**Kick-off: hydraulic drum truck**

Our customers in paint, oil and food plants still tilt and roll full 200 litre steel drums by hand, and people get hurt. We want a hand-pushed, foot-pumped hydraulic truck that takes one upright drum, lifts it, carries it and sets it down. Plan for 3,000 a year.

**The drum (fixed)**
- 880 mm tall, 572 mm inside, 590 mm over the hoops.
- The head lies 21 to 27 mm below the top of the rim and must not be dented.
- Full weight up to 250 kg.

**What it must do**
- Roll up to a drum standing on the floor, grip it and let it go again without the operator handling the drum.
- Lift the drum at least 250 mm, for our customers' 200 mm stands, which are narrower than the drum.
- Reach full height in 45 pedal strokes or fewer, with no more than 300 N on the pedal.
- Stay at any height when the operator steps away.
- Lower under hand control, never faster than 0.2 m/s with a full drum.
- Refuse to lift a 400 kg drum.
- Bear 1.5 times the rated load without yielding.

**Where it works**
- Concrete floors and yards, in rain and wash-down.
- Through a 900 mm doorway with the drum on board.
- It must park with a brake.

**Mass and cost**
- 35 kg or less, since it is lifted into vans by two people.
- Works cost of 240 euros or less. We compete with imported trucks, so spend money only where the load or the oil needs it.

Processes and suppliers are open.

# The design

**Holding a drum that has no handles**

A full drum weighs 2,450 N. Pads on its waist would hold it by friction: at a coefficient of 0.2, two pads need 6.1 kN each on thin sheet, which invites dents. A fork underneath means tilting the drum first. The rim is the strong part, so I grip that. A jaw plate goes under the rim from outside and a beak swings down behind it.

A hand screw could close the beak, but then the grip depends on the operator. Instead the ram lifts the beak's tail, and the beak's pivot carries the whole carriage. The tail is 90 mm behind the pivot and the nose bears on the rim about 40 mm below it, so the drum's weight alone gives 2,450 × 90 / 40 = 5.5 kN of grip. Grip grows with load. The ram pin moves straight up while the tail swings, so the pin runs in slots in two link plates. With the ram fully down, the nose stands at 893 mm and passes over the 880 mm rim.

**Getting round the drum**

The drum's centre must lie behind the front axle line, or the truck tips forward. The front wheels therefore stand beside the drum, 700 mm apart, on legs that curve round it. The drum's centre is 56 mm behind the axles. One castor at the rear completes three wheels, which all touch an uneven floor; a fourth would add cost and rock.

Of the drum's weight, each front wheel carries 2,450 × 552 / 608 / 2 = 1.11 kN. A leg of 32 x 3 tube has a section modulus of 1,815 mm³. Its root would see 1.11 kN × 394 mm = 438 N·m, or 241 MPa, and 362 at 1.5 times the load, before any twist. That is over the 355 MPa of S355, so a brace runs from each wheel fork up to the mast. A straight brace would cut nearly 70 mm into the drum's hoops, so it is bent outwards and clears them by about 11 mm. The bend costs strength, which is why the brace is 25 x 3.

**A carriage that hangs out in front**

The ram stands 106 mm behind the mast's axis and the drum's centre 348 mm in front. That makes a tipping moment of 2,450 × 0.454 = 1,112 N·m. The mast is 60 x 4 square tube. Inside it runs a 30 x 50 x 4 inner mast with rollers at its foot and one fixed roller at the mast's top. At full lift they are 301 mm apart and carry 3.7 kN. Plain sliding pads at a friction of 0.2 would add 1.5 kN to the ram's work, so the rollers run on PTFE-lined bushes.

The drum leans on a curved rest low down, which takes about 1.2 kN. Its stem passes through a slot in the mast's front and rises with the carriage. The slot's ends also stop the lift at 300 mm. The inner mast sees 813 N·m at the top roller: over 4,470 mm³ that is 182 MPa, and 273 at 1.5 times.

**Oil, foot and hand**

A piston that seals in its barrel needs a honed bore. A displacement ram seals only in the cap, so drawn tube will do for the barrel, and the cost aim decides for it. The ram is 27.9 mm, or 611 mm². Drum, carriage, ram and the ram's own spring make about 2,680 N at full lift, or 44 bar. With roller and seal drag I expect about 51, still to be tested.

The ram is a closed tube, 28 x 2.5 ground to size, since a solid one would weigh 2.9 kg instead of 1.1. At full lift the link slots lean about 4 degrees and push its head sideways with some 175 N, 416 mm above the cap: 73 N·m over 1,147 mm³ is 63 MPa. The lighter ram helps less to open the beak, so its spring pulls 18 N harder, with 63 N at least.

The plunger is 17.92 mm with a 24 mm stroke, so each stroke lifts 252 × 24 / 611 = 9.9 mm. The ram travels 351 mm in all, including closing the beak, which takes 36 strokes. At 51 bar the plunger needs 1,290 N and its return spring 210 N; the pedal's leverage of 7.7 at the end of the stroke brings that to 195 N before friction. A 15 mm plunger would need 51 strokes, and a 24 mm one about 327 N.

The pedal folds up against the cylinder for travel. A jacket round the barrel is the tank. Since the whole barrel is under pressure, the lowering valve can sit high, near the hand. Its 1.2 mm orifice sets the fastest descent: about 80 cm³/s at 44 bar over 611 mm² is 0.13 m/s. A relief ball set to 60 bar returns oil to the tank.

**Making 3,000 a year**

- The frame is stock tube and laser-cut plate, MIG welded in a jig and powder coated. Tubes keep generous bend radii, and legs and braces end flat on the mast. The forks are 6 mm S235, pushed through a U-die.
- Jaw, lugs, beak and foot block are laser-cut S355; pivot holes are drilled or reamed. The link plates are 450 HB wear plate, because a hardened pin bears on them along a line.
- The base block is milled and drilled with straight oil ways, the level ones plugged at their mouths. Its ball seats are reamed after welding, so that heat cannot distort them.
- The ram is S355 tube with its two ends welded in, and the plunger is C45. Both are then ground and hard-chromed, with lead-in chamfers for the seals. Cap, pump barrel and valve parts are turned, each with its coaxial bores and threads in one chucking.
- Rocker and pedal are investment cast: their cheeks, bridges and curves would take many cuts from solid.
- Wheel centres and knob are moulded in glass-filled nylon with draft and even walls; the tread is moulded over the centre.
- I buy the braked castor, bearings, bushes, balls, seals, strainer, spring pins and screws in standard sizes.

**Putting it together**

Frame, carriage parts and hydraulic weldment are welded and coated separately. The weldment is flushed and its seats coined with a ball. Then come strainer, valves, ram, spring and cap, then pump, pedal and lowering valve, and the unit is filled and bled. The carriage drops into the mast from above, the rest is pinned through a low side hole, and the top roller closes the mast. Wheels and castor go on, then the hydraulic unit is bolted to the deck. Beak, links and grips come last. The relief valve is set on test.

**Check against the brief**

- Drum between the wheels: only just met. The narrowest place is 602 mm, between the axle bolts' inner ends, for 590. With the truck centred, that leaves 2.5 mm on the left. Welding can use that up, so the left bolt must be turned head inwards, which gives 10.
- Grip and release on the floor: to be tested. The ram's spring and weight must overcome seal drag to open the beak.
- Head not dented: to be tested first. The jaw starts 30 mm below the rim's top, so the nose first swings about 32 mm deep and meets the head at 21 to 27. Only the carriage's weight presses it there. If that marks the head, jaw and beak must start at least 12 mm higher, which the depth of the rim's seam must allow.
- Lift of 250 mm: met. The jaw rises 300, and at least 270 remains if all 30 mm below the rim's top is taken up. On a stand the beak does not open by itself; its nose must be lifted by hand. For that it needs a lever that keeps fingers clear of the rim, which is still to be designed.
- 45 strokes: met, 36. Pedal force of 300 N: about 210 with friction, to be tested.
- Staying up: to be tested; it rests on the delivery ball, the needle and the seals.
- 0.2 m/s: 0.13 by working, to be tested.
- Refusing 400 kg: met by working. 60 bar gives 3.67 kN, which after carriage, ram and spring lifts 360 kg at most. Friction is lower near the floor, so it refuses less sharply there than at the top.
- 1.5 times the load: the inner mast holds at 273 MPa, and each brace at 318 even if it takes all of its wheel's load. I estimate 302 in the beak's throat, against 355. To be proved by test.
- 900 mm doorway: met, 798 mm over the axle bolts, or 805 with the left one turned.
- Rain and wash-down: to be tested. Coating, plating, rod wipers and a drain under the mast serve it. The wheel bearings are still plain 6201 and must become sealed ones.
- Parking brake: fitted, on the castor. Its hold on a slope is to be tested, since only 2,450 × 56 / 608 = 226 N of the drum's weight presses on that wheel. If it slides, the front wheels need brakes too.
- 35 kg: missed. It comes to about 34.7 kg without oil and 35.1 with it; the 3 mm tube walls and 6 mm forks are the price of strength. A solid ram would add 1.8 kg, so the ram is a closed tube, and the base block tapers under the pump, which saves 0.2 kg. To reach 35 kg with oil and longer legs and braces, barrel and jacket must lose metal too; their walls have to be worked out.
- 240 euros: not costed; suppliers' prices and shop times have to be added up before release. Stock tube, the unhoned barrel and the bought castor serve it.

Two weak spots remain. A hard sideways knock at a kerb can bend fork and brace; its force has to be worked out, and both stiffened to suit, before the truck is released. And with the drum's centre only 56 mm behind the axles, a sharp stop with the drum high can tip the truck forward, so it should travel low. Yet it must reach a 200 mm stand with the drum raised, so longer legs and longer, stronger braces, bent further out to clear the hoops, must set the front wheels further forward; how far has to be worked out for a sharp stop at full lift. The model below shows neither this nor thinner walls of barrel and jacket yet, and both hold up its release.

design.py (build123d, millimetres) builds the pieces and their assembly, and ends with product, the parts list, where each made piece names the folder of its shop programs. Its other words: bodies: what moves as one, the first standing still; joins: how the copies of a body hold; joints: a tree, each at 0 in the pose drawn; after: joints that move first; holds_by: the pair that keeps a setting, or hand, or load; flexible: thin and springy; stops: copies that meet at the end of a range; loops: pins that close a linkage; followers: pushed along until they touch; rolls: how it runs on the floor; springs: their two ends; order: each copy with the way it comes from, and how far; show: about six seconds of the product at work; set: formed after fitting; along: threaded on before the wire is fixed; carries: the load of its use; yearly: how many are made in a year; spec: the ratings, loads, sizes and flows of such a product. Part 1 of 3:

FILE: design.py
"""Three-wheeled hydraulic drum truck for one 200 litre drum of 250 kg."""
from math import acos, atan2, cos, degrees, hypot, radians, sin, sqrt, tan

from build123d import *


UP = (Align.CENTER, Align.CENTER, Align.MIN)
DOWN = (Align.CENTER, Align.CENTER, Align.MAX)
EDGE = 0.5  # chamfer of turned edges
COARSE, FINE = 1.5, 1  # thread pitches
RELIEF = 3  # width of a thread's relief groove
TIP, CARBIDE_TIP = tan(radians(31)), tan(radians(20))  # height of a drill's point over its radius
PIN_HOLE, PIN_D, M10_HOLE = 10, 9.95, 10.2
PIN_HEAD_D, PIN_HEAD_H, CLIP_HOLE, CLIP_FLOAT, PIN_END = 14, 2.5, 2.5, 0.8, 6.5
DOWEL_GRIP, WIPER_GRIP = 0.03, 0.2  # interference of dowels and of the wipers' rubber rims
COPPER_T, THIN_COPPER_T = 1.5, 1

# Frame
DECK_TOP, DECK_T, DECK_W, DECK_END = 190, 10, 100, 221
DRAIN_D = 42  # lets water out of the mast
MAST, MAST_WALL, MAST_R, MAST_TOP = 60, 4, 8, 837  # EN 10219 hollow section
MAST_L = MAST_TOP - DECK_TOP
ACCESS_D, ACCESS_Z = 11, 339  # for driving the stem's pin
LIFT, SLOT_W = 300, 16  # the rest's stem runs from end to end of a slot in the mast's front
WHEEL_X, WHEEL_Y = -404, 350
FORK_L, FORK_W, FORK_T, FORK_BEND_R, FORK_TOE, FORK_CORNER = 64, 70, 6, 6, 21, 15
AXLE_D, AXLE_HOLE = 12, 12.5
LEG_D, LEG_WALL, LEG_R, LEG_X, LEG_Y, LEG_FEED, LEG_BEND = 32, 3, 390, -390, 340, 50, 79
LEG_Z, FORK_TOP = DECK_TOP + LEG_D / 2, DECK_TOP + LEG_D + FORK_T  # the legs lie on the deck
LEG_PLUG_D, LEG_PLUG_L, LEG_PLUG_T = 26.6, 12, 2.5  # plugs in the legs' ends
BRACE_D, BRACE_WALL, BRACE_R, BRACE_TRIM = 25, 3, 200, 15
BRACE_HEAD, BRACE_KNEE, BRACE_FOOT = (-9, MAST / 2, 664), (-83, 250, 562), (WHEEL_X + 10, WHEEL_Y, FORK_TOP)
HANDLE_D, HANDLE_WALL, HANDLE_R, HANDLE_X, HANDLE_Z, HANDLE_SPLAY = 22, 2, 70, 18, 589, 43
HANDLE_POST, HANDLE_RISE, HANDLE_KNEE, HANDLE_REACH = 180, 350, 188, 360
GRIP_L, GRIP_D, GRIP_BORE, GRIP_END, GRIP_VENT = 105, 27.5, 20.5, 4, 8
GRIP_FLANGE_D, GRIP_FLANGE_T, GRIP_RIBS, GRIP_RIB_D, GRIP_RIB_PITCH, GRIP_RIB_GAP = 42, 4, 14, 2.4, 28, 2

# Load wheels
WHEEL_D, WHEEL_W, TREAD_BORE, TREAD_EDGE = 180, 50, 165, 3
RIM_BORE, WEB_T, RIB_T, RIBS, RIB_SINK, HUB_D, DRAFT = 162.5, 3.5, 3, 5, 6, 38, 1
RIM_D, RIM_W, HUB_BORE = 169, 46, 29.5  # the tread wraps round the rim's edges
BEARING_D, BEARING_W, BEARING_RING, SEAT_D = 32, 10, 18.4, 31.9  # 6201
SPACER_D, SPACER_BORE = 17, 12.2
SPACER_L, TUBE_L = (FORK_W - WHEEL_W) / 2 - FORK_T, WHEEL_W - 2 * BEARING_W
AXLE_L, AXLE_THREAD, WASHER_T = 90, 30, 2.5

# Castor
CASTOR_X, CASTOR_TRAIL, CASTOR_D, CASTOR_W, CASTOR_RIM = 173, 31, 150, 36, 118
CASTOR_PLATE, CASTOR_T, CASTOR_HOLES = (85, 100), 4, (60, 80)
CASTOR_SCREW_L, LOCK_WASHER_T = 14, 0.8  # ribbed washers lock the short screws
CASTOR_GAP, CASTOR_CROWN, BRAKE_AT, BRAKE_SHOE, SHOE_R = 44, 94, (48, 74), (9, -15), 4

# Carriage
INNER_L, INNER_W, INNER_WALL, INNER_X, INNER_Z = 30, 50, 4, 9, 290  # inner mast
FOOT_T, FOOT_FRONT, FOOT_Z, FOOT_TOE, FOOT_TONGUE = 20, -22, 220, 18, 20
FOOT_PIN_D, FOOT_PIN_L, FOOT_PIN_X = 12, 50, 0.8  # the load keeps the rollers on the mast's rear wall
FOOT_JOURNAL_D = 11.95  # the pin's ends run in the rollers' bushes
FOOT_ROLLER_D, FOOT_ROLLER_W, FOOT_ROLLER_Y = 50, 14.7, 10.3
TOP_ROLLER_D, TOP_ROLLER_L, TOP_ROLLER_Z = 19, 50, 821  # roller on the clipped pin
FOOT_ROLLER_EDGE, TOP_ROLLER_EDGE = 4.5, 2.5  # chamfers that clear the mast's inner corners up to R5.6
FOOT_BUSH, TOP_BUSH = (12, 14, 12), (10, 12, 15)  # ISO 3547 wrapped bushes: bore as fitted, seat, length
TOP_ROLLER_X = INNER_X - INNER_L / 2 - TOP_ROLLER_D / 2
REST_X, REST_Z, REST_R, REST_T, REST_H, REST_ARC = -59, 268, 290, 6, 30, 49  # its hollow fits a drum of 574 mm
STEM_D = 13.9
STEM_HOLE, STEM_END, STEM_PIN_D = 14, 8, 5  # a cross pin keeps the rest level
STEM_L = STEM_END - REST_X - REST_T
JAW_Z, JAW_T, JAW_TIP, JAW_NECK, JAW_END, JAW_W, JAW_TIP_W = 840, 10, -61, -10, 48, 66, 44

# Clamp; outlines are measured from the beak's pivot
PIVOT_X, PIVOT_Z = 16, 890
LUG_L, LUG_HEAD, LUG_T, LUG_TOP, LUG_R, LUG_GAP = 42, 36, 6, 13, 17, 16
BEAK_T = 15  # thickness
SHOULDER_L, PIVOT_THREAD, PIVOT_THREAD_L = 30, 8, 13  # shoulder screw
PAD_X, PAD_LOW, PAD_H, PAD_W, PAD_T = -87, -9, 40, 36, 8  # the pad shuts on the rim above the drum's head (JIS Z 1601: 21 to 27 deep)
PAD_BEVEL, PAD_BEVEL_H = 20, 4  # leads the pad in behind the rim, and lies flat on it when shut
LINK_T, LINK_R, LINK_BOLTS = 6, 8, [(60, -19), (122, -26)]
LINK_HOLE = 10.5  # ISO 273 fine
LINK_OUTLINE = [(45, -22), (65, 2), (114, 2), (137, -26), (113, -55), (84, -55), (62, -47)]
CYL_X, RAM_PIN_Z = 106, 850
ARM = Vector(CYL_X - PIVOT_X, RAM_PIN_Z - PIVOT_Z)
LINK_SLOT_W, LINK_SLOT_SPARE = 10.2, 2.5  # the slot takes up the tail's arc
RAM_SINK = 16  # the ram sinks so much further, which lifts the open pad to 893
OPEN_ARM = ARM - Vector(0, RAM_SINK)
OPEN_ANGLE = ARM.get_angle(OPEN_ARM)
PAD_TIP = Vector(PAD_BEVEL_H * tan(radians(PAD_BEVEL)) - PAD_X, -PAD_LOW)  # it lands on the jaw's tip when there is no drum
GRIP_ANGLE = degrees(acos((PIVOT_X - JAW_TIP) / PAD_TIP.length) - atan2(PAD_TIP.Y, PAD_TIP.X))

# Base block
BASE_FRONT, BASE_END, BASE_W, BASE_T = 62, 226, 80, 20
BASE_TAPER_X, BASE_END_W = 172, 40  # it narrows under the pump to save weight
BASE_TOP = DECK_TOP + BASE_T
BASE_BOLT_X, BASE_BOLT_Y, BASE_BOLT_HOLE, BASE_WASHER_T = 163, 24, 9, 1.6
PUMP_X, SEAT_BOSS_D, SEAT_BOSS_H = 200, 46, 10
REGISTER_D, REGISTER_H, POCKET_DEPTH, POCKET_TAP = 34.6, 3, 13.5, 11
GALLERY_Y, SUCTION_D, PORT_D, DELIVERY_X, RELIEF_X = 9, 6.8, 4, 98, 125  # oil ways
CHAMBER_D, CHAMBER_L, CHAMBER_TAP, BALL_D = 10.5, 38, 15, 9  # valve chambers
PORTS = {"tank": (134, 11.5), "suction": (PUMP_X, GALLERY_Y), "delivery": (PUMP_X, -GALLERY_Y), "barrel": (DELIVERY_X, 12), "relief": (RELIEF_X, 24)}
# Each plugged hole: its mouth and the way in
MOUTHS = {"suction": ((BASE_END, GALLERY_Y), (-1, 0, 0)), "delivery": ((DELIVERY_X, BASE_W / 2), (0, -1, 0)),
          "gallery": ((BASE_FRONT, -GALLERY_Y), (1, 0, 0)), "relief": ((RELIEF_X, BASE_W / 2), (0, -1, 0))}
VALVES, SEAT_DEPTH = {"suction": 7, "delivery": 7, "relief": 5}, BASE_W / 2 + GALLERY_Y  # bores of the reamed and coined seats
SUCTION_L, GALLERY_L = BASE_END - PORTS["tank"][0], PUMP_X - BASE_FRONT + PORT_D / 2  # depths of the long ways; the gallery has its plug's core size throughout
PLUG_FLANGE_D, PLUG_FLANGE_T, PLUG_AF, PLUG_HEAD = 17, 1.5, 13, 6  # flange and hexagon as on DIN 910, so that a socket clears the deck
PLUG_THREAD, PLUG_THREAD_L, PLUG_NECK_L, PLUG_NOSE_D, PLUG_L = 12, 14, 2.5, 5, 30
RELIEF_HEAD, ADJUSTER_D, ADJUSTER_L, ADJUSTER_TIP = 8.5, 6, 30, 13  # the screw sets the relief valve to 60 bar, 15 bar a turn
SPRING_SEAT_D, SPRING_SEAT_T, SPRING_SEAT_L = 9.6, 1.5, 16
STRAINER_D, STRAINER_H, STRAINER_SPIGOT, STRAINER_GRIP = 6, 20, 5, 0.15  # draws oil from above the tank's floor
# Springs: wire, outside, active coils, free length
RETURN_SPRING = (3.5, 43, 7, 128)
CHECK_SPRING, RELIEF_SPRING = (0.5, 6.5, 10, 22), (1.6, 9, 5.75, 22.1)  # the check balls lift at 0.14 bar, so that a dry pump primes
RAM_SPRING = (2.4, 33.8, 40, 755)  # draws the ram in with 63 N at least, which opens the beak

# Cylinder
JACKET_D, JACKET_WALL, JACKET_TOP, GASKET_T = 73, 2.5, 744, 4
GASKET_FREE = 4.8  # squeezed by a sixth when the cap seats on the barrel
BARREL_D, BARREL_BORE, BARREL_TOP, BARREL_THREAD_L = 45, 35, 734, 22  # pressure barrel
NOSE_D, NOSE_L, NOSE_GROOVE_D, NOSE_GROOVE_W, NOSE_GROOVE_AT = 41.9, 12, 38.8, 2.8, 5.5
BARREL_L = BARREL_TOP - BASE_TOP
CAP_TOP, CAP_PIN_D, CAP_PIN_R = 772, 6, 27
CAP_Z, CAP_SKIRT_D, CAP_SPIGOT_D, CAP_SPIGOT_L, CAP_THREAD_L, CAP_BORE, CAP_ROOF = 704, 58, 67.6, 8, 15, 42, 30
CAP_L, CAP_SHOULDER = CAP_TOP - CAP_Z, JACKET_TOP + GASKET_T - CAP_Z
ROD_GROOVE_D, ROD_GROOVE_W, ROD_GROOVE_Z, ROD_WIPER_D, WIPER_H = 32.3, 3.4, 55, 35, 4
BLEED_D, BLEED_R, BLEED_Z, BLEED_THREAD, BLEED_TAP, BLEED_DEPTH = 2, 16.3, 49, 6, 10, 13  # lets the air out from under the cap's roof
RAM_BORE, RAM_D, RAM_Z = 28, 27.9, BASE_TOP + REGISTER_H + RAM_SINK
TONGUE_T, TONGUE_L, TONGUE_TOP, TONGUE_ROOM, RAM_PIN_L = 10, 30, 10, 16, 32  # it floats 2.5 each way between the links
TONGUE_D, LEAD_IN_L = 25, 5.5  # a 15 degree cone leads the cap's seals on
RAM_L = RAM_PIN_Z + TONGUE_TOP - RAM_Z
SPIGOT_D, SPIGOT_L, GUIDE_D, GUIDE_BORE, GUIDE_L, GUIDE_AF = 18.05, 18, 34.6, 18, 14, 29
RING_ID, RING_OD, RING_T, RING_GROOVE_W = 17, 22, 1.2, 1.3  # DIN 471 ring under the guide
GUIDE_Z, RAM_SPRING_L = SPIGOT_L - GUIDE_L, BARREL_TOP - RAM_Z - SPIGOT_L
RAM_TUBE_BORE, RAM_PLUG_D, RAM_PLUG_L, RAM_NECK = 23, 22.8, 8, 4  # tube 28 x 2.5, ground outside once its ends are welded in
RAM_TUBE_Z, RAM_TUBE_END = SPIGOT_L + RAM_NECK, RAM_L - TONGUE_L - LEAD_IN_L - RAM_NECK

# Lowering valve: a cartridge that screws into the barrel's boss and passes the jacket in a sleeve; radii are measured from the cylinder's axis
VALVE_Z, BOSS_HOLE, BOSS_D, SLEEVE_R, SLEEVE_L = 656, 22, 21.9, 33.5, 9
BREATHER_Z, BREATHER_L, BOSS_R, BOSS_L, BOSS_THREAD = 686, 13.5, 30, 12, 14  # filler on the far side
BARREL_HOLE, BARREL_BOSS_D, BARREL_BOSS_R, BARREL_BOSS_L, SLEEVE_BORE = 16, 15.9, 18, 10, 14.4
BODY_R, BODY_AF, BODY_L, SHANK_L = BARREL_BOSS_R + BARREL_BOSS_L + THIN_COPPER_T, 17, 33, 14.5
BODY_THREAD, BODY_NOSE, FINE_RELIEF, SHANK_D, SHANK_GROOVE_D, SHANK_GROOVE_Z, GROOVE_W = 10, 10, 2, 14, 11.2, 7.5, 2.8
ORIFICE_D, ORIFICE_L = 1.2, 3  # holds a full drum's descent to 0.13 m/s
SEAT_HOLE, SEAT_Z, OUTLET_D, OUTLET_Z, BODY_TAP_Z, SEAL_BORE_Z, MOUTH_D, MOUTH_Z = 3, 1.5, 2.5, 3, 5, 16, 11, 25.5
NEEDLE_THREAD, NEEDLE_TIP_D, NEEDLE_SHANK, NEEDLE_THREAD_Z, NEEDLE_LAND_Z, NEEDLE_GROOVE_Z, NEEDLE_GROOVE_D = 8, 1.5, 6, 7.5, 17, 19, 7
NEEDLE_Z = SEAT_Z - (SEAT_HOLE - NEEDLE_TIP_D) / 2 / tan(radians(30))
WAIST_D, WAIST_Z, WAIST_L, STOP_PIN_D, STOP_PIN_L, STOP_PIN_X = 5, 25, 5, 3, 16, 4.1  # two pins across the waist stop the needle after one turn
STOP_PINS = [(side * STOP_PIN_X, 0, NEEDLE_Z + WAIST_Z + FINE + STOP_PIN_D / 2) for side in (-1, 1)]
NECK_D, COLLAR_Z, COLLAR_D, COLLAR_L, NEEDLE_L, KNURL_D = 10.9, 37, 12, 8, 65, 8
KNOB_Z, KNOB_D, KNOB_CROWN_D, KNOB_HUB_D, KNOB_LOBES, KNOB_FLUTE, KNOB_WALL = COLLAR_Z + COLLAR_L, 46, 36, 13.5, 8, 8, 2.2
KNOB_RIM_Z, KNOB_RIM_H, KNOB_H = 4, 9, 23

# Pump
PUMP_Z = BASE_TOP + SEAT_BOSS_H + COPPER_T
PUMP_D, PUMP_L, PUMP_AF, PUMP_FLAT_L, PUMP_BORE = 32, 64.5, 27, 14, 18
PUMP_THREAD, PUMP_SPIGOT, PUMP_GROOVE_D, PUMP_GROOVE_W, PUMP_GROOVE_Z, PUMP_WIPER_D, PUMP_WIPER_H = 24, 11, 22, 3.4, 52, 24, 3
PLUNGER_D, PLUNGER_L, PLUNGER_HEAD_D, PLUNGER_HEAD_L, PUMP_STROKE = 17.92, 82, 19, 22, 24
PLUNGER_COLLAR_D, PLUNGER_COLLAR_L = 22, 4
SPRING_CAP_D, SPRING_CAP_H, SPRING_CAP_T, SPRING_CAP_HUB, SPRING_CAP_SKIRT, SPRING_CAP_BORE = 48, 10, 4, 34, 7, 18.2
SPRING_CAP_Z = PUMP_Z + PUMP_L + PUMP_STROKE
RETURN_L = SPRING_CAP_Z - BASE_TOP - SEAT_BOSS_H

# Rocker and pedal; outlines are measured from their pivots
ROCKER_X, ROCKER_Z, ROLLER_AT, PEDAL_AT, EYE_R = 169, 333, (27, 20), (74, 55), 11
ROLLER_D, LEVER_W, ROCKER_GAP, ROCKER_W, ROCKER_HEEL = 22, 20, 21, 35, 4
BRACKET_BACK, BRACKET_TOP = -6, 60
PEDAL_T, PEDAL_EYE, PEDAL_ROOT, PEDAL_LEAN, PEDAL_HEAD, PEDAL_HEAD_R, TOE_R, FOLD = 15, 10, 22, 105, (-84, 149), 14, 4.5, 90
PEDAL_W, FOLD_WASHER_T = 19.6, 0.5  # a wave washer on each side keeps the pedal folded or unfolded
PEDAL_TOE = (CYL_X + JACKET_D / 2 + TOE_R - ROCKER_X - PEDAL_AT[0], 158)
ROCKER_SWING = degrees(atan2(ROLLER_AT[1], ROLLER_AT[0]) + atan2(PUMP_STROKE - ROLLER_AT[1], sqrt(hypot(*ROLLER_AT) ** 2 - (PUMP_STROKE - ROLLER_AT[1]) ** 2)))
# The rear bridge carries the unfolded pedal
REAR_BRIDGE = [tuple(Vector(PEDAL_AT) + Vector(s, -PEDAL_T / 2 - t).rotate(Axis.Z, PEDAL_LEAN - FOLD))[:2] for s, t in ((9, 0), (9, 8), (19, 0))]
REAR_BRIDGE.insert(2, (REAR_BRIDGE[2][0], REAR_BRIDGE[2][1] - 8))
BRIDGES = [[(ROCKER_HEEL, 17), (13, 19), (13, 31), (ROCKER_HEEL, 26)], [(44, 38), (53, 43), (53, 52), (44, 47)], REAR_BRIDGE]


def half_section(*points):
    """The face that is revolved about z, from (diameter, z) points."""
    with BuildSketch(Plane.XZ) as section:
        with BuildLine():
            Polyline([(d / 2, z) for d, z in points], close=True)
        make_face()
    return section.sketch


def outline(points):
    with BuildSketch() as shape:
        with BuildLine():
            Polyline(points, close=True)
        make_face()
    return shape.sketch


def root(d, pitch):
    """Diameter of a male thread's relief and lead-in."""
    return d - 1.5 * pitch


def ball_depth(valve):
    """How far a seated ball's centre lies behind the mouth of its chamber."""
    d = VALVES[valve]
    return CHAMBER_L + (CHAMBER_D - d) / 2 * TIP - sqrt(BALL_D**2 - d**2) / 2


def spring_depth(valve):
    """How far the foot of its spring does."""
    return ADJUSTER_TIP + SPRING_SEAT_T if valve == "relief" else PLUG_THREAD_L - COPPER_T


def valve_spring_length(valve):
    wire, outer = (RELIEF_SPRING if valve == "relief" else CHECK_SPRING)[:2]
    return round(ball_depth(valve) - sqrt(BALL_D**2 - (outer - 2 * wire) ** 2) / 2 - spring_depth(valve), 2)


def ring(bore, d, length, edge=0):
    with BuildPart() as piece:
        Cylinder(d / 2, length, align=UP)
        if edge:
            chamfer(piece.edges().filter_by(GeomType.CIRCLE), edge)
        Hole(bore / 2)
    return piece.part


def tube(path, d, wall):
    with BuildPart() as piece:
        with BuildSketch(Plane(path @ 0, z_dir=path % 0)):
            Circle(d / 2)
            Circle(d / 2 - wall, mode=Mode.SUBTRACT)
        sweep(path=path)
    return piece.part


# ---- Frame
def make_mast():
    with BuildPart() as piece:
        with BuildSketch():
            RectangleRounded(MAST, MAST, MAST_R)
            RectangleRounded(MAST - 2 * MAST_WALL, MAST - 2 * MAST_WALL, MAST_R - MAST_WALL, mode=Mode.SUBTRACT)
        extrude(amount=MAST_L)
        with BuildSketch(Plane.YZ), Locations((0, REST_Z + LIFT / 2 - DECK_TOP)):
            SlotOverall(LIFT + STEM_D, SLOT_W, rotation=90)
        extrude(amount=-MAST, mode=Mode.SUBTRACT)
        with BuildSketch(Plane.XZ):
            with Locations((0, ACCESS_Z - DECK_TOP)):
                Circle(ACCESS_D / 2)
            with Locations((TOP_ROLLER_X, TOP_ROLLER_Z - DECK_TOP)):
                Circle(PIN_HOLE / 2)
        extrude(amount=MAST, both=True, mode=Mode.SUBTRACT)
    return piece.part


BASE_BOLTS = [(BASE_BOLT_X, side * BASE_BOLT_Y) for side in (-1, 1)]
CASTOR_BOLTS = [(CASTOR_X + u * CASTOR_HOLES[0] / 2, v * CASTOR_HOLES[1] / 2) for u in (-1, 1) for v in (-1, 1)]
DECK_THREAD = 8


def make_deck():
    with BuildPart() as piece:
        with BuildSketch(), Locations(((DECK_END - MAST / 2) / 2, 0)):
            RectangleRounded(DECK_END + MAST / 2, DECK_W, 3)
        extrude(amount=DECK_T)
        Hole(DRAIN_D / 2)
        with Locations(BASE_BOLTS + CASTOR_BOLTS):
            Hole(DECK_THREAD / 2)
    return piece.part


def make_leg():
    with BuildLine() as path:
        run = Line((LEG_X - LEG_FEED, LEG_Y), (LEG_X, LEG_Y))
        JernArc(run @ 1, run % 1, LEG_R, -LEG_BEND)
    with BuildPart() as piece:
        add(tube(path.wire(), LEG_D, LEG_WALL))
        split(bisect_by=Plane.ZX.offset(MAST / 2))
    return piece.part


def brace_corners(side):
    """The brace's centre line before its ends are trimmed."""
    head, knee, foot = (Vector(x, side * y, z) for x, y, z in (BRACE_HEAD, BRACE_KNEE, BRACE_FOOT))
    return [head + (head - knee).normalized() * BRACE_TRIM, knee, foot + (foot - knee).normalized() * BRACE_TRIM]


def brace(side):
    with BuildLine() as path:
        FilletPolyline(brace_corners(side), radius=BRACE_R)
    with BuildPart() as piece:
        add(tube(path.wire(), BRACE_D, BRACE_WALL))
        split(bisect_by=Plane((0, side * MAST / 2, 0), z_dir=(0, side, 0)))
        split(bisect_by=Plane.XY.offset(FORK_TOP))
    return piece.part


def make_left_brace():
    return brace(-1)


def make_right_brace():
    return brace(1)

HANDLE_CORNERS = [(0, 0, 0), (0, 0, HANDLE_POST), (HANDLE_KNEE, 0, HANDLE_RISE), (HANDLE_REACH, 0, HANDLE_RISE)]


def make_handle():
    with BuildLine() as path:
        FilletPolyline(HANDLE_CORNERS, radius=HANDLE_R)
    with BuildPart() as piece:
        add(tube(path.wire(), HANDLE_D, HANDLE_WALL))
    return piece.part

def make_grip():
    with BuildPart() as piece:
        with PolarLocations(GRIP_D / 2 - 0.4, GRIP_RIBS, 180 / GRIP_RIBS):
            Cylinder(GRIP_RIB_D / 2, GRIP_L - GRIP_END, align=UP)
        for row in range(1, (2 * GRIP_L) // GRIP_RIB_PITCH):  # the ribs are broken like brickwork
            with Locations((0, 0, row * GRIP_RIB_PITCH / 2)), PolarLocations(GRIP_D / 2, GRIP_RIBS // 2, (2 * row + 1) * 180 / GRIP_RIBS):
                Box(2 * GRIP_RIB_D, 2 * GRIP_RIB_D, GRIP_RIB_GAP, align=UP, mode=Mode.SUBTRACT)
        Cylinder(GRIP_D / 2, GRIP_L, align=UP)
        fillet(piece.edges().sort_by(Axis.Z)[-1], 2)
        revolve(half_section((0, 0), (GRIP_FLANGE_D, 0), (GRIP_FLANGE_D, GRIP_FLANGE_T / 2), (GRIP_D + 4, GRIP_FLANGE_T), (0, GRIP_FLANGE_T)), Axis.Z)
        Cylinder(GRIP_BORE / 2, GRIP_L - GRIP_END, align=UP, mode=Mode.SUBTRACT)
        Hole(GRIP_VENT / 2)
    return piece.part


FORK_H = FORK_TOP - WHEEL_D / 2


def make_fork():
    with BuildPart() as piece:
        with BuildSketch(Plane.YZ) as section:
            for inset, mode in ((0, Mode.ADD), (FORK_T, Mode.SUBTRACT)):
                with Locations((0, FORK_H - inset)):
                    RectangleRounded(FORK_W - 2 * inset, 2 * FORK_H, FORK_BEND_R + FORK_T - inset, align=(Align.CENTER, Align.MAX), mode=mode)
        extrude(amount=FORK_L / 2, both=True)
        split(bisect_by=Plane.XY.offset(-FORK_TOE))
        fillet(piece.edges().filter_by(Axis.Y).group_by(Axis.Z)[0], FORK_CORNER)
        with Locations(Plane.XZ):
            Hole(AXLE_HOLE / 2)
    return piece.part


# ---- Load wheel
WHEEL_LEAN = WHEEL_W * tan(radians(DRAFT))


def both_faces(half):
    return half + [(d, -z) for d, z in reversed(half) if z]


def make_wheel_centre(seat=SEAT_D):
    face, rim = WHEEL_W / 2, RIM_W / 2
    with BuildPart() as piece:
        half = [(HUB_BORE + WHEEL_LEAN / 2, face - BEARING_W), (seat, face - BEARING_W), (seat, face), (HUB_D, face), (HUB_D + WHEEL_LEAN, WEB_T / 2),
                (RIM_BORE - WHEEL_LEAN, WEB_T / 2), (RIM_BORE, rim), (RIM_D, rim), (RIM_D + WHEEL_LEAN / 2, 0)]
        revolve(half_section((HUB_BORE, 0), *both_faces(half)), Axis.Z)
        with BuildSketch(), PolarLocations((HUB_D + RIM_BORE) / 4, RIBS):
            Rectangle((RIM_BORE - HUB_D) / 2 + 2, RIB_T)
        extrude(amount=face - RIB_SINK, both=True, taper=DRAFT)
    return piece.part


def make_tread():
    face, rim = WHEEL_W / 2, RIM_W / 2
    with BuildPart() as piece:
        half = [(RIM_D, rim), (TREAD_BORE, rim), (TREAD_BORE + 0.2, face), (WHEEL_D - WHEEL_LEAN, face), (WHEEL_D, 0)]
        revolve(half_section((RIM_D + WHEEL_LEAN / 2, 0), *both_faces(half)), Axis.Z)
        fillet(piece.edges().filter_by(GeomType.CIRCLE).group_by(SortBy.RADIUS)[-2], TREAD_EDGE)
    return piece.part


def make_bearing_tube():
    return ring(SPACER_BORE, SPACER_D, TUBE_L, EDGE)


def make_axle_spacer():
    return ring(SPACER_BORE, SPACER_D, SPACER_L, EDGE)


# ---- Carriage
def make_inner_mast():
    with BuildPart() as piece:
        with BuildSketch():
            RectangleRounded(INNER_L, INNER_W, 2 * INNER_WALL)
            RectangleRounded(INNER_L - 2 * INNER_WALL, INNER_W - 2 * INNER_WALL, INNER_WALL, mode=Mode.SUBTRACT)
        extrude(amount=JAW_Z - INNER_Z)
    return piece.part


def make_foot_block():
    """Its origin lies on the mast's axis, level with the rollers' pin; the tongue enters the inner mast."""
    back, top, stem = INNER_X + INNER_L / 2, INNER_Z - FOOT_Z, REST_Z - FOOT_Z
    tongue = INNER_L / 2 - INNER_WALL - 0.5
    with BuildPart() as piece:
        extrude(outline([(FOOT_FRONT, -FOOT_TOE), (back, -FOOT_TOE), (back, top), (INNER_X + tongue, top), (INNER_X + tongue, top + FOOT_TONGUE),
                         (INNER_X - tongue, top + FOOT_TONGUE), (INNER_X - tongue, top), (FOOT_FRONT, top)]), FOOT_T, dir=(0, 0, 1))
        with Locations((FOOT_PIN_X, 0, FOOT_T)):
            CounterSinkHole((FOOT_PIN_D - DOWEL_GRIP) / 2, FOOT_PIN_D / 2 + EDGE, counter_sink_angle=90)
        with Locations((0, stem)):
            Hole(STEM_PIN_D / 2)
        with Locations(Plane((0, stem, FOOT_T / 2), z_dir=(1, 0, 0))):
            Hole(STEM_HOLE / 2)
    return piece.part


def make_foot_pin():
    """Its middle is pressed into the foot block; a slight cone leads it in."""
    d, end, seat = FOOT_JOURNAL_D, FOOT_PIN_L / 2, FOOT_T / 2
    with BuildPart() as piece:
        revolve(half_section(*both_faces([(0, end), (d - 2 * EDGE, end), (d, end - EDGE), (d, seat), (FOOT_PIN_D, seat - 1)])), Axis.Z)
    return piece.part


def make_foot_roller():
    with BuildPart() as piece:
        Cylinder(FOOT_ROLLER_D / 2, FOOT_ROLLER_W, align=UP)
        for end, edge in ((0, EDGE), (-1, FOOT_ROLLER_EDGE)):
            chamfer(piece.edges().sort_by(Axis.Z)[end], edge)
        Hole(FOOT_BUSH[1] / 2)
    return piece.part


def make_top_roller():
    return ring(TOP_BUSH[1], TOP_ROLLER_D, TOP_ROLLER_L, TOP_ROLLER_EDGE)


def clip_at(grip):
    return grip + CLIP_HOLE / 2 + CLIP_FLOAT


def clevis_pin(grip):
    with BuildPart() as piece:
        Cylinder(PIN_HEAD_D / 2, PIN_HEAD_H, align=DOWN)
        Cylinder(PIN_D / 2, grip + PIN_END, align=UP)
        ends = piece.edges().filter_by(GeomType.CIRCLE).sort_by(Axis.Z)
        chamfer([ends[0], ends[-1]], EDGE)
        with Locations(Plane((0, 0, clip_at(grip)), z_dir=(1, 0, 0))):
            Hole(CLIP_HOLE / 2)
    return piece.part


def make_mast_pin():
    return clevis_pin(MAST)


def make_lever_pin():
    return clevis_pin(ROCKER_W)


def make_drum_rest():
    """Its origin is the middle of the hollow face."""
    with BuildPart() as piece:
        with BuildSketch(Plane.XZ), Locations((0, 0)):
            Rectangle(REST_T, REST_H, align=(Align.MIN, Align.CENTER))
        revolve(axis=Axis((-REST_R, 0, 0), (0, 0, 1)), revolution_arc=REST_ARC / 2)
        mirror(about=Plane.XZ)
    return piece.part


def make_rest_stem():
    with BuildPart() as piece:
        Cylinder(STEM_D / 2, STEM_L, align=UP)
        chamfer(piece.edges().sort_by(Axis.Z)[0], EDGE)
        with Locations(Plane((0, 0, STEM_END), z_dir=(0, 1, 0))):
            Hole(STEM_PIN_D / 2)
    return piece.part


def make_jaw_plate():
    half = [(JAW_TIP, JAW_TIP_W / 2), (JAW_NECK, JAW_W / 2), (JAW_END, JAW_W / 2)]
    with BuildPart() as piece:
        with BuildSketch() as plan:
            add(outline([(x, -y) for x, y in half] + half[::-1]))
            fillet(plan.vertices(), 4)
        extrude(amount=JAW_T)
    return piece.part


# ---- Clamp
def make_lug():
    foot = JAW_Z + JAW_T - PIVOT_Z
    with BuildPart() as piece:
        with BuildSketch() as side:
            add(outline([(-LUG_L / 2, foot), (LUG_L / 2, foot), (LUG_HEAD / 2, LUG_TOP), (-LUG_HEAD / 2, LUG_TOP)]))
            fillet(side.vertices().group_by(Axis.Y)[-1], LUG_R)
        extrude(amount=LUG_T)
        Hole(M10_HOLE / 2)
    return piece.part


def link_slot(width, spare):
    a, b = (ARM.normalized() * reach for reach in (ARM.X - spare, OPEN_ARM.length + spare))
    with BuildSketch() as slot:
        SlotCenterPoint((a + b) / 2, b, width)
    return slot.sketch


def make_beak():
    with BuildPart() as piece:
        with BuildSketch() as side:
            with BuildLine():
                arch = ThreePointArc((PAD_X, 30), (-53, 43), (-18, 28))
                neck = ThreePointArc(arch @ 1, (14, 6), (50, -5))
                tail = Polyline(neck @ 1, (68, -2), (117, -2), max(LINK_OUTLINE), (125, -40), (60, -32))  # between the links and flush with their ends
                belly = ThreePointArc(tail @ 1, (20, -25), (-20, -6))
                throat = ThreePointArc(belly @ 1, (-58, 15), (PAD_X, 7))
                Line(throat @ 1, arch @ 0)
            make_face()
            fillet(side.vertices().sort_by(Axis.X)[-1], LINK_R)
            add(link_slot(2 * TONGUE_ROOM, 1), mode=Mode.SUBTRACT)
        extrude(amount=BEAK_T)
        Hole(M10_HOLE / 2)
        with Locations(LINK_BOLTS):
            Hole(LINK_HOLE / 2)
    return piece.part


def make_nose_pad():
    """Its upper face is welded to the beak."""
    with BuildPart() as piece:
        with BuildSketch():
            RectangleRounded(PAD_H, PAD_W, 3)
        extrude(amount=PAD_T)
        split(bisect_by=Plane((PAD_BEVEL_H - PAD_H / 2, 0, PAD_T), z_dir=Vector(0, 0, -1).rotate(Axis.Y, -PAD_BEVEL)))
    return piece.part


def make_link_plate(slot=LINK_SLOT_W):
    with BuildPart() as piece:
        with BuildSketch() as side:
            add(outline(LINK_OUTLINE))
            fillet(side.vertices(), LINK_R)
            add(link_slot(slot, LINK_SLOT_SPARE), mode=Mode.SUBTRACT)
        extrude(amount=LINK_T, dir=(0, 0, 1))
        with Locations(LINK_BOLTS):
            Hole(LINK_HOLE / 2)
    return piece.part


# ---- Cylinder
def drilled(plane, d, depth, tip=TIP):
    """A blind hole along the plane's z, with the drill's point."""
    with BuildPart() as hole:
        revolve(half_section((0, 0), (d, 0), (d, depth), (0, depth + d / 2 * tip)), Axis.Z)
    return plane * hole.part


def valve_plane(valve, z=0):
    (x, y), way = MOUTHS[valve]
    return Plane((x, y, z + BASE_T / 2), x_dir=Vector(way).cross(Vector(0, 0, 1)), z_dir=way)


def make_base_block():
    boss_top = BASE_T + SEAT_BOSS_H
    with BuildPart() as piece:
        half = [(BASE_FRONT, BASE_W / 2), (BASE_TAPER_X, BASE_W / 2), (BASE_END, BASE_END_W / 2)]
        extrude(outline([(x, -y) for x, y in half] + half[::-1]), BASE_T, dir=(0, 0, 1))
        with Locations((CYL_X, 0, BASE_T)):
            Cylinder(REGISTER_D / 2, REGISTER_H, align=UP)
        with Locations((PUMP_X, 0, boss_top)):
            Cylinder(SEAT_BOSS_D / 2, SEAT_BOSS_H, align=DOWN)
            Cylinder(PUMP_THREAD / 2, POCKET_TAP, align=DOWN, mode=Mode.SUBTRACT)
            Cylinder((PUMP_THREAD - COARSE) / 2, POCKET_DEPTH, align=DOWN, mode=Mode.SUBTRACT)
        with Locations(BASE_BOLTS):
            Hole(BASE_BOLT_HOLE / 2)
        add([drilled(Plane((x, y, boss_top), z_dir=(0, 0, -1)), PORT_D, boss_top - BASE_T / 2, CARBIDE_TIP) for x, y in PORTS.values()], mode=Mode.SUBTRACT)
        for mouth in MOUTHS:
            add(drilled(valve_plane(mouth), CHAMBER_D, CHAMBER_L if mouth in VALVES else GALLERY_L), mode=Mode.SUBTRACT)
        with Locations([valve_plane(mouth) for mouth in MOUTHS]):
            Cylinder(PLUG_THREAD / 2, CHAMBER_TAP, align=UP, mode=Mode.SUBTRACT)
        add([drilled(valve_plane(valve), seat, SEAT_DEPTH) for valve, seat in VALVES.items()], mode=Mode.SUBTRACT)
        add(drilled(valve_plane("suction"), SUCTION_D, SUCTION_L), mode=Mode.SUBTRACT)
    return piece.part


def hexagon(across_flats):
    with BuildSketch() as shape:
        RegularPolygon(across_flats / 2, 6, major_radius=False)
    return shape.sketch


def screw_plug(head):
    """A collar under the flange centres the copper washer."""
    d, neck, start, end = PLUG_THREAD, root(PLUG_THREAD, COARSE), COPPER_T + PLUG_NECK_L, PLUG_THREAD_L
    with BuildPart() as piece:
        extrude(hexagon(PLUG_AF), -head)
        revolve(half_section((0, -PLUG_FLANGE_T), (PLUG_FLANGE_D, -PLUG_FLANGE_T), (PLUG_FLANGE_D, 0), (d, 0), (d, COPPER_T), (neck, COPPER_T),
                             (neck, start), (d, start), (d, end - (d - neck) / 2), (neck, end), (0, end)), Axis.Z)
    return piece.part


def spring_guide(length):
    """It stands in a valve's spring and limits the ball's lift."""
    with BuildPart() as piece:
        Cylinder(PLUG_NOSE_D / 2, length, align=UP)
        chamfer(piece.edges().sort_by(Axis.Z)[-1], EDGE)
    return piece.part


def make_valve_plug():
    with BuildPart() as piece:
        add([screw_plug(PLUG_HEAD), spring_guide(PLUG_L)])
    return piece.part


def make_relief_plug():
    with BuildPart() as piece:
        add(screw_plug(RELIEF_HEAD))
        Hole(ADJUSTER_D / 2)
    return piece.part


def make_spring_seat():
    with BuildPart() as piece:
        Cylinder(SPRING_SEAT_D / 2, SPRING_SEAT_T, align=UP)
        add(spring_guide(SPRING_SEAT_L))
    return piece.part


def coil(spring, length):
    """The room that a coil spring takes up"""
    wire, outer = spring[:2]
    return ring(outer - 2 * wire, outer, length)


def make_check_spring():
    return coil(CHECK_SPRING, valve_spring_length("suction"))


def make_relief_spring():
    return coil(RELIEF_SPRING, valve_spring_length("relief"))


def make_return_spring():
    return coil(RETURN_SPRING, RETURN_L)


def make_ram_spring():
    return coil(RAM_SPRING, RAM_SPRING_L)


def make_barrel():
    top, groove = BARREL_L, BARREL_L - NOSE_GROOVE_AT
    with BuildPart() as piece:
        revolve(half_section((BARREL_BORE, 0), (BARREL_D, 0), (BARREL_D, top - NOSE_L - (BARREL_D - NOSE_D) / 2), (NOSE_D, top - NOSE_L),
                             (NOSE_D, groove - NOSE_GROOVE_W / 2), (NOSE_GROOVE_D, groove - NOSE_GROOVE_W / 2), (NOSE_GROOVE_D, groove + NOSE_GROOVE_W / 2),
                             (NOSE_D, groove + NOSE_GROOVE_W / 2), (NOSE_D, top - 1), (NOSE_D - 1, top), (BARREL_BORE, top)), Axis.Z)
        with Locations(Plane((0, 0, VALVE_Z - BASE_TOP), z_dir=(1, 0, 0))):
            Cylinder(BARREL_HOLE / 2, BARREL_D, align=UP, mode=Mode.SUBTRACT)
    return piece.part


JACKET_HOLES = [((1, 0, 0), VALVE_Z - BASE_TOP), ((0, 1, 0), BREATHER_Z - BASE_TOP)]


def make_jacket():
    with BuildPart() as piece:
        add(ring(JACKET_D - 2 * JACKET_WALL, JACKET_D, JACKET_TOP - BASE_TOP))
        with Locations([Plane((0, 0, z), z_dir=way) for way, z in JACKET_HOLES]):
            Cylinder(BOSS_HOLE / 2, JACKET_D, align=UP, mode=Mode.SUBTRACT)
    return piece.part


def make_boss():
    return ring(BOSS_THREAD, BOSS_D, BOSS_L, EDGE)


def make_barrel_boss():
    return ring(BODY_THREAD, BARREL_BOSS_D, BARREL_BOSS_L, EDGE)


def make_valve_sleeve():
    with BuildPart() as piece:
        add(ring(SLEEVE_BORE, BOSS_D, SLEEVE_L, EDGE))
        with Locations((0, 0, SLEEVE_L)):
            CounterSinkHole(SLEEVE_BORE / 2, SLEEVE_BORE / 2 + EDGE, counter_sink_angle=40)
    return piece.part


def make_gasket():
    return ring(JACKET_D - 2 * JACKET_WALL, JACKET_D, GASKET_FREE)


BLEED = Plane((0, JACKET_D / 2, BLEED_Z), z_dir=(0, -1, 0))

def make_cap():
    spigot, relief = CAP_SHOULDER - CAP_SPIGOT_L, CAP_THREAD_L + RELIEF
    with BuildPart() as piece:
        revolve(half_section((0, 0), (CAP_SKIRT_D - 2, 0), (CAP_SKIRT_D, 1), (CAP_SKIRT_D, spigot - 4), (CAP_SPIGOT_D, spigot), (CAP_SPIGOT_D, CAP_SHOULDER),
                             (JACKET_D, CAP_SHOULDER), (JACKET_D, CAP_L - 1), (JACKET_D - 2, CAP_L), (0, CAP_L)), Axis.Z)
        revolve(half_section((0, 0), (BARREL_D, 0), (BARREL_D, relief), (BARREL_D - COARSE, relief), (CAP_BORE, relief + 2), (CAP_BORE, CAP_ROOF), (0, CAP_ROOF)), Axis.Z, mode=Mode.SUBTRACT)
        with Locations((0, 0, CAP_L)):
            CounterBoreHole(RAM_BORE / 2, ROD_WIPER_D / 2, WIPER_H)
        with Locations((0, 0, ROD_GROOVE_Z)):
            Cylinder(ROD_GROOVE_D / 2, ROD_GROOVE_W, align=UP, mode=Mode.SUBTRACT)
        with Locations((-CAP_PIN_R, 0, CAP_L), (CAP_PIN_R, 0, CAP_L)):  # for a pin spanner
            Hole(CAP_PIN_D / 2, CAP_PIN_D)
        add([drilled(Plane((0, BLEED_R, CAP_ROOF)), BLEED_D, BLEED_Z - CAP_ROOF + BLEED_D), drilled(BLEED, BLEED_D, JACKET_D / 2 - BLEED_R - EDGE),
             drilled(BLEED, BLEED_THREAD - FINE, BLEED_DEPTH)], mode=Mode.SUBTRACT)
        with Locations(BLEED):
            Cylinder(BLEED_THREAD / 2, BLEED_TAP, align=UP, mode=Mode.SUBTRACT)
    return piece.part

def make_ram():
    return ring(RAM_TUBE_BORE, RAM_D, RAM_TUBE_END - RAM_TUBE_Z)


def make_ram_foot():
    """It closes the tube's lower end and carries the guide."""
    groove, end = GUIDE_Z - RING_GROOVE_W, RAM_TUBE_Z + RAM_PLUG_L
    with BuildPart() as piece:
        revolve(half_section((0, 0), (SPIGOT_D - 1, 0), (SPIGOT_D, 1), (SPIGOT_D, groove), (RING_ID, groove), (RING_ID, GUIDE_Z), (SPIGOT_D, GUIDE_Z),
                             (SPIGOT_D, SPIGOT_L), (RAM_D, SPIGOT_L), (RAM_D, RAM_TUBE_Z), (RAM_PLUG_D, RAM_TUBE_Z),
                             (RAM_PLUG_D, end - EDGE), (RAM_PLUG_D - 2 * EDGE, end), (0, end)), Axis.Z)
    return piece.part


def make_ram_head():
    """Its origin is the tube's upper end, which it closes."""
    top = RAM_L - RAM_TUBE_END
    with BuildPart() as piece:
        revolve(half_section((0, -RAM_PLUG_L), (RAM_PLUG_D - 2 * EDGE, -RAM_PLUG_L), (RAM_PLUG_D, EDGE - RAM_PLUG_L), (RAM_PLUG_D, 0), (RAM_D, 0),
                             (RAM_D, RAM_NECK), (TONGUE_D, top - TONGUE_L), (TONGUE_D, top - 2), (TONGUE_D - 4, top), (0, top)), Axis.Z)
        with Locations([(0, side * (TONGUE_T + RAM_D) / 2, top) for side in (-1, 1)]):
            Box(RAM_D, RAM_D, TONGUE_L, align=DOWN, mode=Mode.SUBTRACT)
        with Locations(Plane((0, 0, top - TONGUE_TOP), z_dir=(0, 1, 0))):
            Hole((PIN_HOLE - DOWEL_GRIP) / 2)
    return piece.part


def make_ram_guide():
    """Oil passes by its two flats."""
    with BuildPart() as piece:
        add(ring(GUIDE_BORE, GUIDE_D, GUIDE_L, EDGE))
        Box(GUIDE_D + 1, GUIDE_AF, GUIDE_L, align=UP, mode=Mode.INTERSECT)
    return piece.part


# ---- Lowering valve
def make_valve_body():
    """Orifice, seat, thread and seal bore lie in this one piece; its origin is the shoulder that bears on the copper washer."""
    d, neck, start, groove = BODY_THREAD, root(BODY_THREAD, FINE), -THIN_COPPER_T - FINE_RELIEF, SHANK_GROOVE_Z + GROOVE_W
    core, throat = NEEDLE_THREAD - FINE, ORIFICE_L - BODY_NOSE
    with BuildPart() as piece:
        extrude(Plane.XY.offset(SHANK_L) * hexagon(BODY_AF), BODY_L - SHANK_L)
        revolve(half_section((0, -BODY_NOSE), (neck, -BODY_NOSE), (d, (d - neck) / 2 - BODY_NOSE), (d, start), (neck, start), (neck, -THIN_COPPER_T),
                             (d, -THIN_COPPER_T), (d, 0), (SHANK_D, 0), (SHANK_D, SHANK_GROOVE_Z), (SHANK_GROOVE_D, SHANK_GROOVE_Z),
                             (SHANK_GROOVE_D, groove), (SHANK_D, groove), (SHANK_D, SHANK_L), (0, SHANK_L)), Axis.Z)
        Hole(ORIFICE_D / 2)
        revolve(half_section((0, throat - SEAT_HOLE / 2 * TIP), (SEAT_HOLE, throat), (SEAT_HOLE, SEAT_Z), (core, SEAT_Z), (core, BODY_TAP_Z),
                             (NEEDLE_THREAD, BODY_TAP_Z), (NEEDLE_THREAD, SEAL_BORE_Z), (PIN_HOLE, SEAL_BORE_Z), (PIN_HOLE, MOUTH_Z - 1.5),
                             (MOUTH_D, MOUTH_Z), (MOUTH_D, BODY_L), (0, BODY_L)), Axis.Z, mode=Mode.SUBTRACT)
        for at, bore in [((0, 0, OUTLET_Z), OUTLET_D), *[(at, STOP_PIN_D) for at in STOP_PINS]]:
            with Locations(Plane(at, z_dir=(0, 1, 0))):
                Hole(bore / 2)
    return piece.part


def make_needle():
    d, neck, cone = NEEDLE_THREAD, root(NEEDLE_THREAD, FINE), (NEEDLE_SHANK - NEEDLE_TIP_D) / 2 / tan(radians(30))
    relief, groove, waist = NEEDLE_LAND_Z - FINE_RELIEF, NEEDLE_GROOVE_Z + GROOVE_W, WAIST_Z + WAIST_L
    with BuildPart() as piece:
        revolve(half_section((0, 0), (NEEDLE_TIP_D, 0), (NEEDLE_SHANK, cone), (NEEDLE_SHANK, NEEDLE_THREAD_Z - 1), (d, NEEDLE_THREAD_Z), (d, relief),
                             (neck, relief), (neck, NEEDLE_LAND_Z), (PIN_D, NEEDLE_LAND_Z), (PIN_D, NEEDLE_GROOVE_Z), (NEEDLE_GROOVE_D, NEEDLE_GROOVE_Z),
                             (NEEDLE_GROOVE_D, groove), (PIN_D, groove), (PIN_D, WAIST_Z), (WAIST_D, WAIST_Z), (WAIST_D, waist), (NECK_D, waist),
                             (NECK_D, COLLAR_Z), (COLLAR_D, COLLAR_Z), (COLLAR_D, KNOB_Z),
                             (KNURL_D + 2 * EDGE, KNOB_Z), (KNURL_D, KNOB_Z + EDGE), (KNURL_D, NEEDLE_L), (0, NEEDLE_L)), Axis.Z)
    return piece.part


def knob_form(inset):
    """The fluted body, or with an inset its hollow."""
    less, rim_top, top = 2 * inset, KNOB_RIM_Z + KNOB_RIM_H - inset / 2, KNOB_H - inset
    with BuildPart() as form:
        revolve(half_section((0, KNOB_RIM_Z), (KNOB_D - less, KNOB_RIM_Z), (KNOB_D - less - 0.4, rim_top - 3), (KNOB_CROWN_D + 2 - less, rim_top),
                             (KNOB_CROWN_D - less, top - 3), (KNOB_CROWN_D - 5 - less, top), (0, top)), Axis.Z)
        with Locations((0, 0, KNOB_RIM_Z)), PolarLocations(KNOB_D / 2 - 1, KNOB_LOBES, 180 / KNOB_LOBES):
            Cone(KNOB_FLUTE / 2 + inset, KNOB_FLUTE / 2 + inset + 1.5, KNOB_H, align=UP, mode=Mode.SUBTRACT)
    return form.part


def make_knob():
    with BuildPart() as piece:
        add(knob_form(0))
        add(knob_form(KNOB_WALL), mode=Mode.SUBTRACT)
        Cone(KNOB_HUB_D / 2, KNOB_HUB_D / 2 + 0.4, KNOB_H - KNOB_WALL, align=UP)
        add(Pos(0, 0, -KNOB_Z) * make_needle(), mode=Mode.SUBTRACT)
    return piece.part


# ---- Pump
def make_pump_barrel():
    d, neck = PUMP_THREAD, root(PUMP_THREAD, COARSE)
    with BuildPart() as piece:
        revolve(half_section((0, -PUMP_SPIGOT), (neck, -PUMP_SPIGOT), (d, (d - neck) / 2 - PUMP_SPIGOT), (d, -RELIEF), (neck, -RELIEF), (neck, 0),
                             (PUMP_D, 0), (PUMP_D, PUMP_L - EDGE), (PUMP_D - 2 * EDGE, PUMP_L), (0, PUMP_L)), Axis.Z)
        with Locations((0, 0, PUMP_L)):
            CounterBoreHole(PUMP_BORE / 2, PUMP_WIPER_D / 2, PUMP_WIPER_H)
        with Locations((0, 0, PUMP_GROOVE_Z)):
            Cylinder(PUMP_GROOVE_D / 2, PUMP_GROOVE_W, align=UP, mode=Mode.SUBTRACT)
        with Locations([(side * (PUMP_AF + PUMP_D) / 2, 0, PUMP_L) for side in (-1, 1)]):  # spanner flats
            Box(PUMP_D, PUMP_D, PUMP_FLAT_L, align=DOWN, mode=Mode.SUBTRACT)
    return piece.part


def make_plunger():
    """The collar bears on the spring's cap; the head above it passes between the rocker's cheeks."""
    d, collar, head = PLUNGER_D, PLUNGER_COLLAR_D, PLUNGER_HEAD_D
    with BuildPart() as piece:
        revolve(half_section((0, -PLUNGER_L), (d - 2, -PLUNGER_L), (d, 2 - PLUNGER_L), (d, -2), (d - 1, -2), (d - 1, 0), (collar, 0), (collar, PLUNGER_COLLAR_L),
                             (head, PLUNGER_COLLAR_L + (collar - head) / 2), (head, PLUNGER_HEAD_L - EDGE), (head - 2 * EDGE, PLUNGER_HEAD_L), (0, PLUNGER_HEAD_L)), Axis.Z)
    return piece.part


def make_spring_cap():
    d, inside = SPRING_CAP_D, RETURN_SPRING[1] + 1
    with BuildPart() as piece:
        revolve(half_section((0, 0), (inside, 0), (inside, -SPRING_CAP_SKIRT), (d, -SPRING_CAP_SKIRT), (d, SPRING_CAP_T - 2), (d - 4, SPRING_CAP_T),
                             (SPRING_CAP_HUB, SPRING_CAP_T), (SPRING_CAP_HUB, SPRING_CAP_H - 2), (SPRING_CAP_HUB - 4, SPRING_CAP_H), (0, SPRING_CAP_H)), Axis.Z)
        Hole(SPRING_CAP_BORE / 2)
    return piece.part


def make_bracket():
    """The nose above the eye stops the rocker."""
    front = CYL_X + JACKET_D / 2 - ROCKER_X
    with BuildPart() as piece:
        with BuildSketch() as side:
            add(outline([(front, -EYE_R), (0, -EYE_R), (0, EYE_R), (ROCKER_HEEL, 18), (ROCKER_HEEL, 26), (BRACKET_BACK, 34), (BRACKET_BACK, BRACKET_TOP), (front, BRACKET_TOP)]))
            fillet(side.vertices().group_by(Axis.Y)[-1].sort_by(Axis.X)[-1], 8)
            Circle(EYE_R)
        extrude(amount=LEVER_W)
        Hole(PIN_HOLE / 2)
    return piece.part


def make_rocker():
    with BuildPart() as piece:
        with BuildSketch():
            add(outline([(6, -8), (46, 22), (57, 30), *REAR_BRIDGE[1:], (81, 72), *BRIDGES[0][2:], BRIDGES[0][0], (-7, 8)]))
            Circle(EYE_R)
        extrude(amount=ROCKER_W / 2, both=True)
        Box(300, 300, ROCKER_GAP, mode=Mode.SUBTRACT)
        for bridge in BRIDGES:
            extrude(outline(bridge), ROCKER_GAP / 2, both=True)
        with Locations((0, 0), ROLLER_AT, PEDAL_AT):
            Hole(PIN_HOLE / 2)
    return piece.part


def make_pump_roller():
    return ring(PIN_HOLE, ROLLER_D, LEVER_W, EDGE)


def make_pedal():
    """Folded, its toe leans on the jacket."""
    with BuildLine() as spine:
        shank = PolarLine((0, 0), PEDAL_ROOT, PEDAL_LEAN)
        TangentArc(shank @ 1, PEDAL_HEAD, tangent=shank % 1)
    with BuildPart() as piece:
        with BuildSketch():
            SlotArc(spine.wire(), PEDAL_T)
            Circle(PEDAL_EYE)
            SlotCenterPoint((Vector(PEDAL_HEAD) + PEDAL_TOE) / 2, PEDAL_TOE, 2 * TOE_R)
            with Locations(PEDAL_HEAD):
                Circle(PEDAL_HEAD_R)
        extrude(amount=PEDAL_W / 2, both=True)
        fillet(piece.edges().filter_by(Axis.Z, reverse=True), 1.5)
        Hole(PIN_HOLE / 2)
    return piece.part


# ---- Bought parts
HEXAGONS = {6: (10, 4, 4.8, 0), 8: (13, 5.3, 6.8, 9.2), 10: (16, 6.4, 8.4, 11.4), 12: (18, 7.5, 10.8, 14.4), 14: (19, 9, 0, 0)}  # flats, head, nut, lock nut


def hex_head(d, height):
    flats = HEXAGONS[d][0]
    with BuildPart() as piece:
        extrude(hexagon(flats), height)
        revolve(half_section((0, 0), (flats, 0), (1.2 * flats, d / 8), (1.2 * flats, height - d / 8), (flats, height), (0, height)), Axis.Z, mode=Mode.INTERSECT)
    return piece.part


def bolt(d, length):
    with BuildPart() as piece:
        add(hex_head(d, HEXAGONS[d][1]))
        Cylinder(d / 2, length, align=DOWN)
        chamfer(piece.edges().sort_by(Axis.Z)[0], 0.6)
    return piece.part


def lock_nut(d):
    flats, _, nut, height = HEXAGONS[d]
    with BuildPart() as piece:
        add(hex_head(d, nut))
        with Locations((0, 0, nut)):
            Cone(0.47 * flats, 0.4 * flats, height - nut, align=UP)
        Hole(d / 2)
    return piece.part


def make_pivot_screw():
    with BuildPart() as piece:
        Cylinder(8, 7, align=UP)
        Cylinder(PIN_D / 2, SHOULDER_L, align=DOWN)
        Cylinder(PIVOT_THREAD / 2, SHOULDER_L + PIVOT_THREAD_L, align=DOWN)
        ends = piece.edges().filter_by(GeomType.CIRCLE).sort_by(Axis.Z)
        chamfer([ends[0], ends[-1]], 0.6)
        extrude(Plane.XY.offset(7) * hexagon(5), -4.2, mode=Mode.SUBTRACT)
    return piece.part


def dowel(d, length):
    with BuildPart() as piece:
        Cylinder(d / 2, length, align=UP)
        chamfer(piece.edges().filter_by(GeomType.CIRCLE), EDGE)
    return piece.part


def o_ring(bore, cord):
    return Torus((bore + cord) / 2, cord / 2)
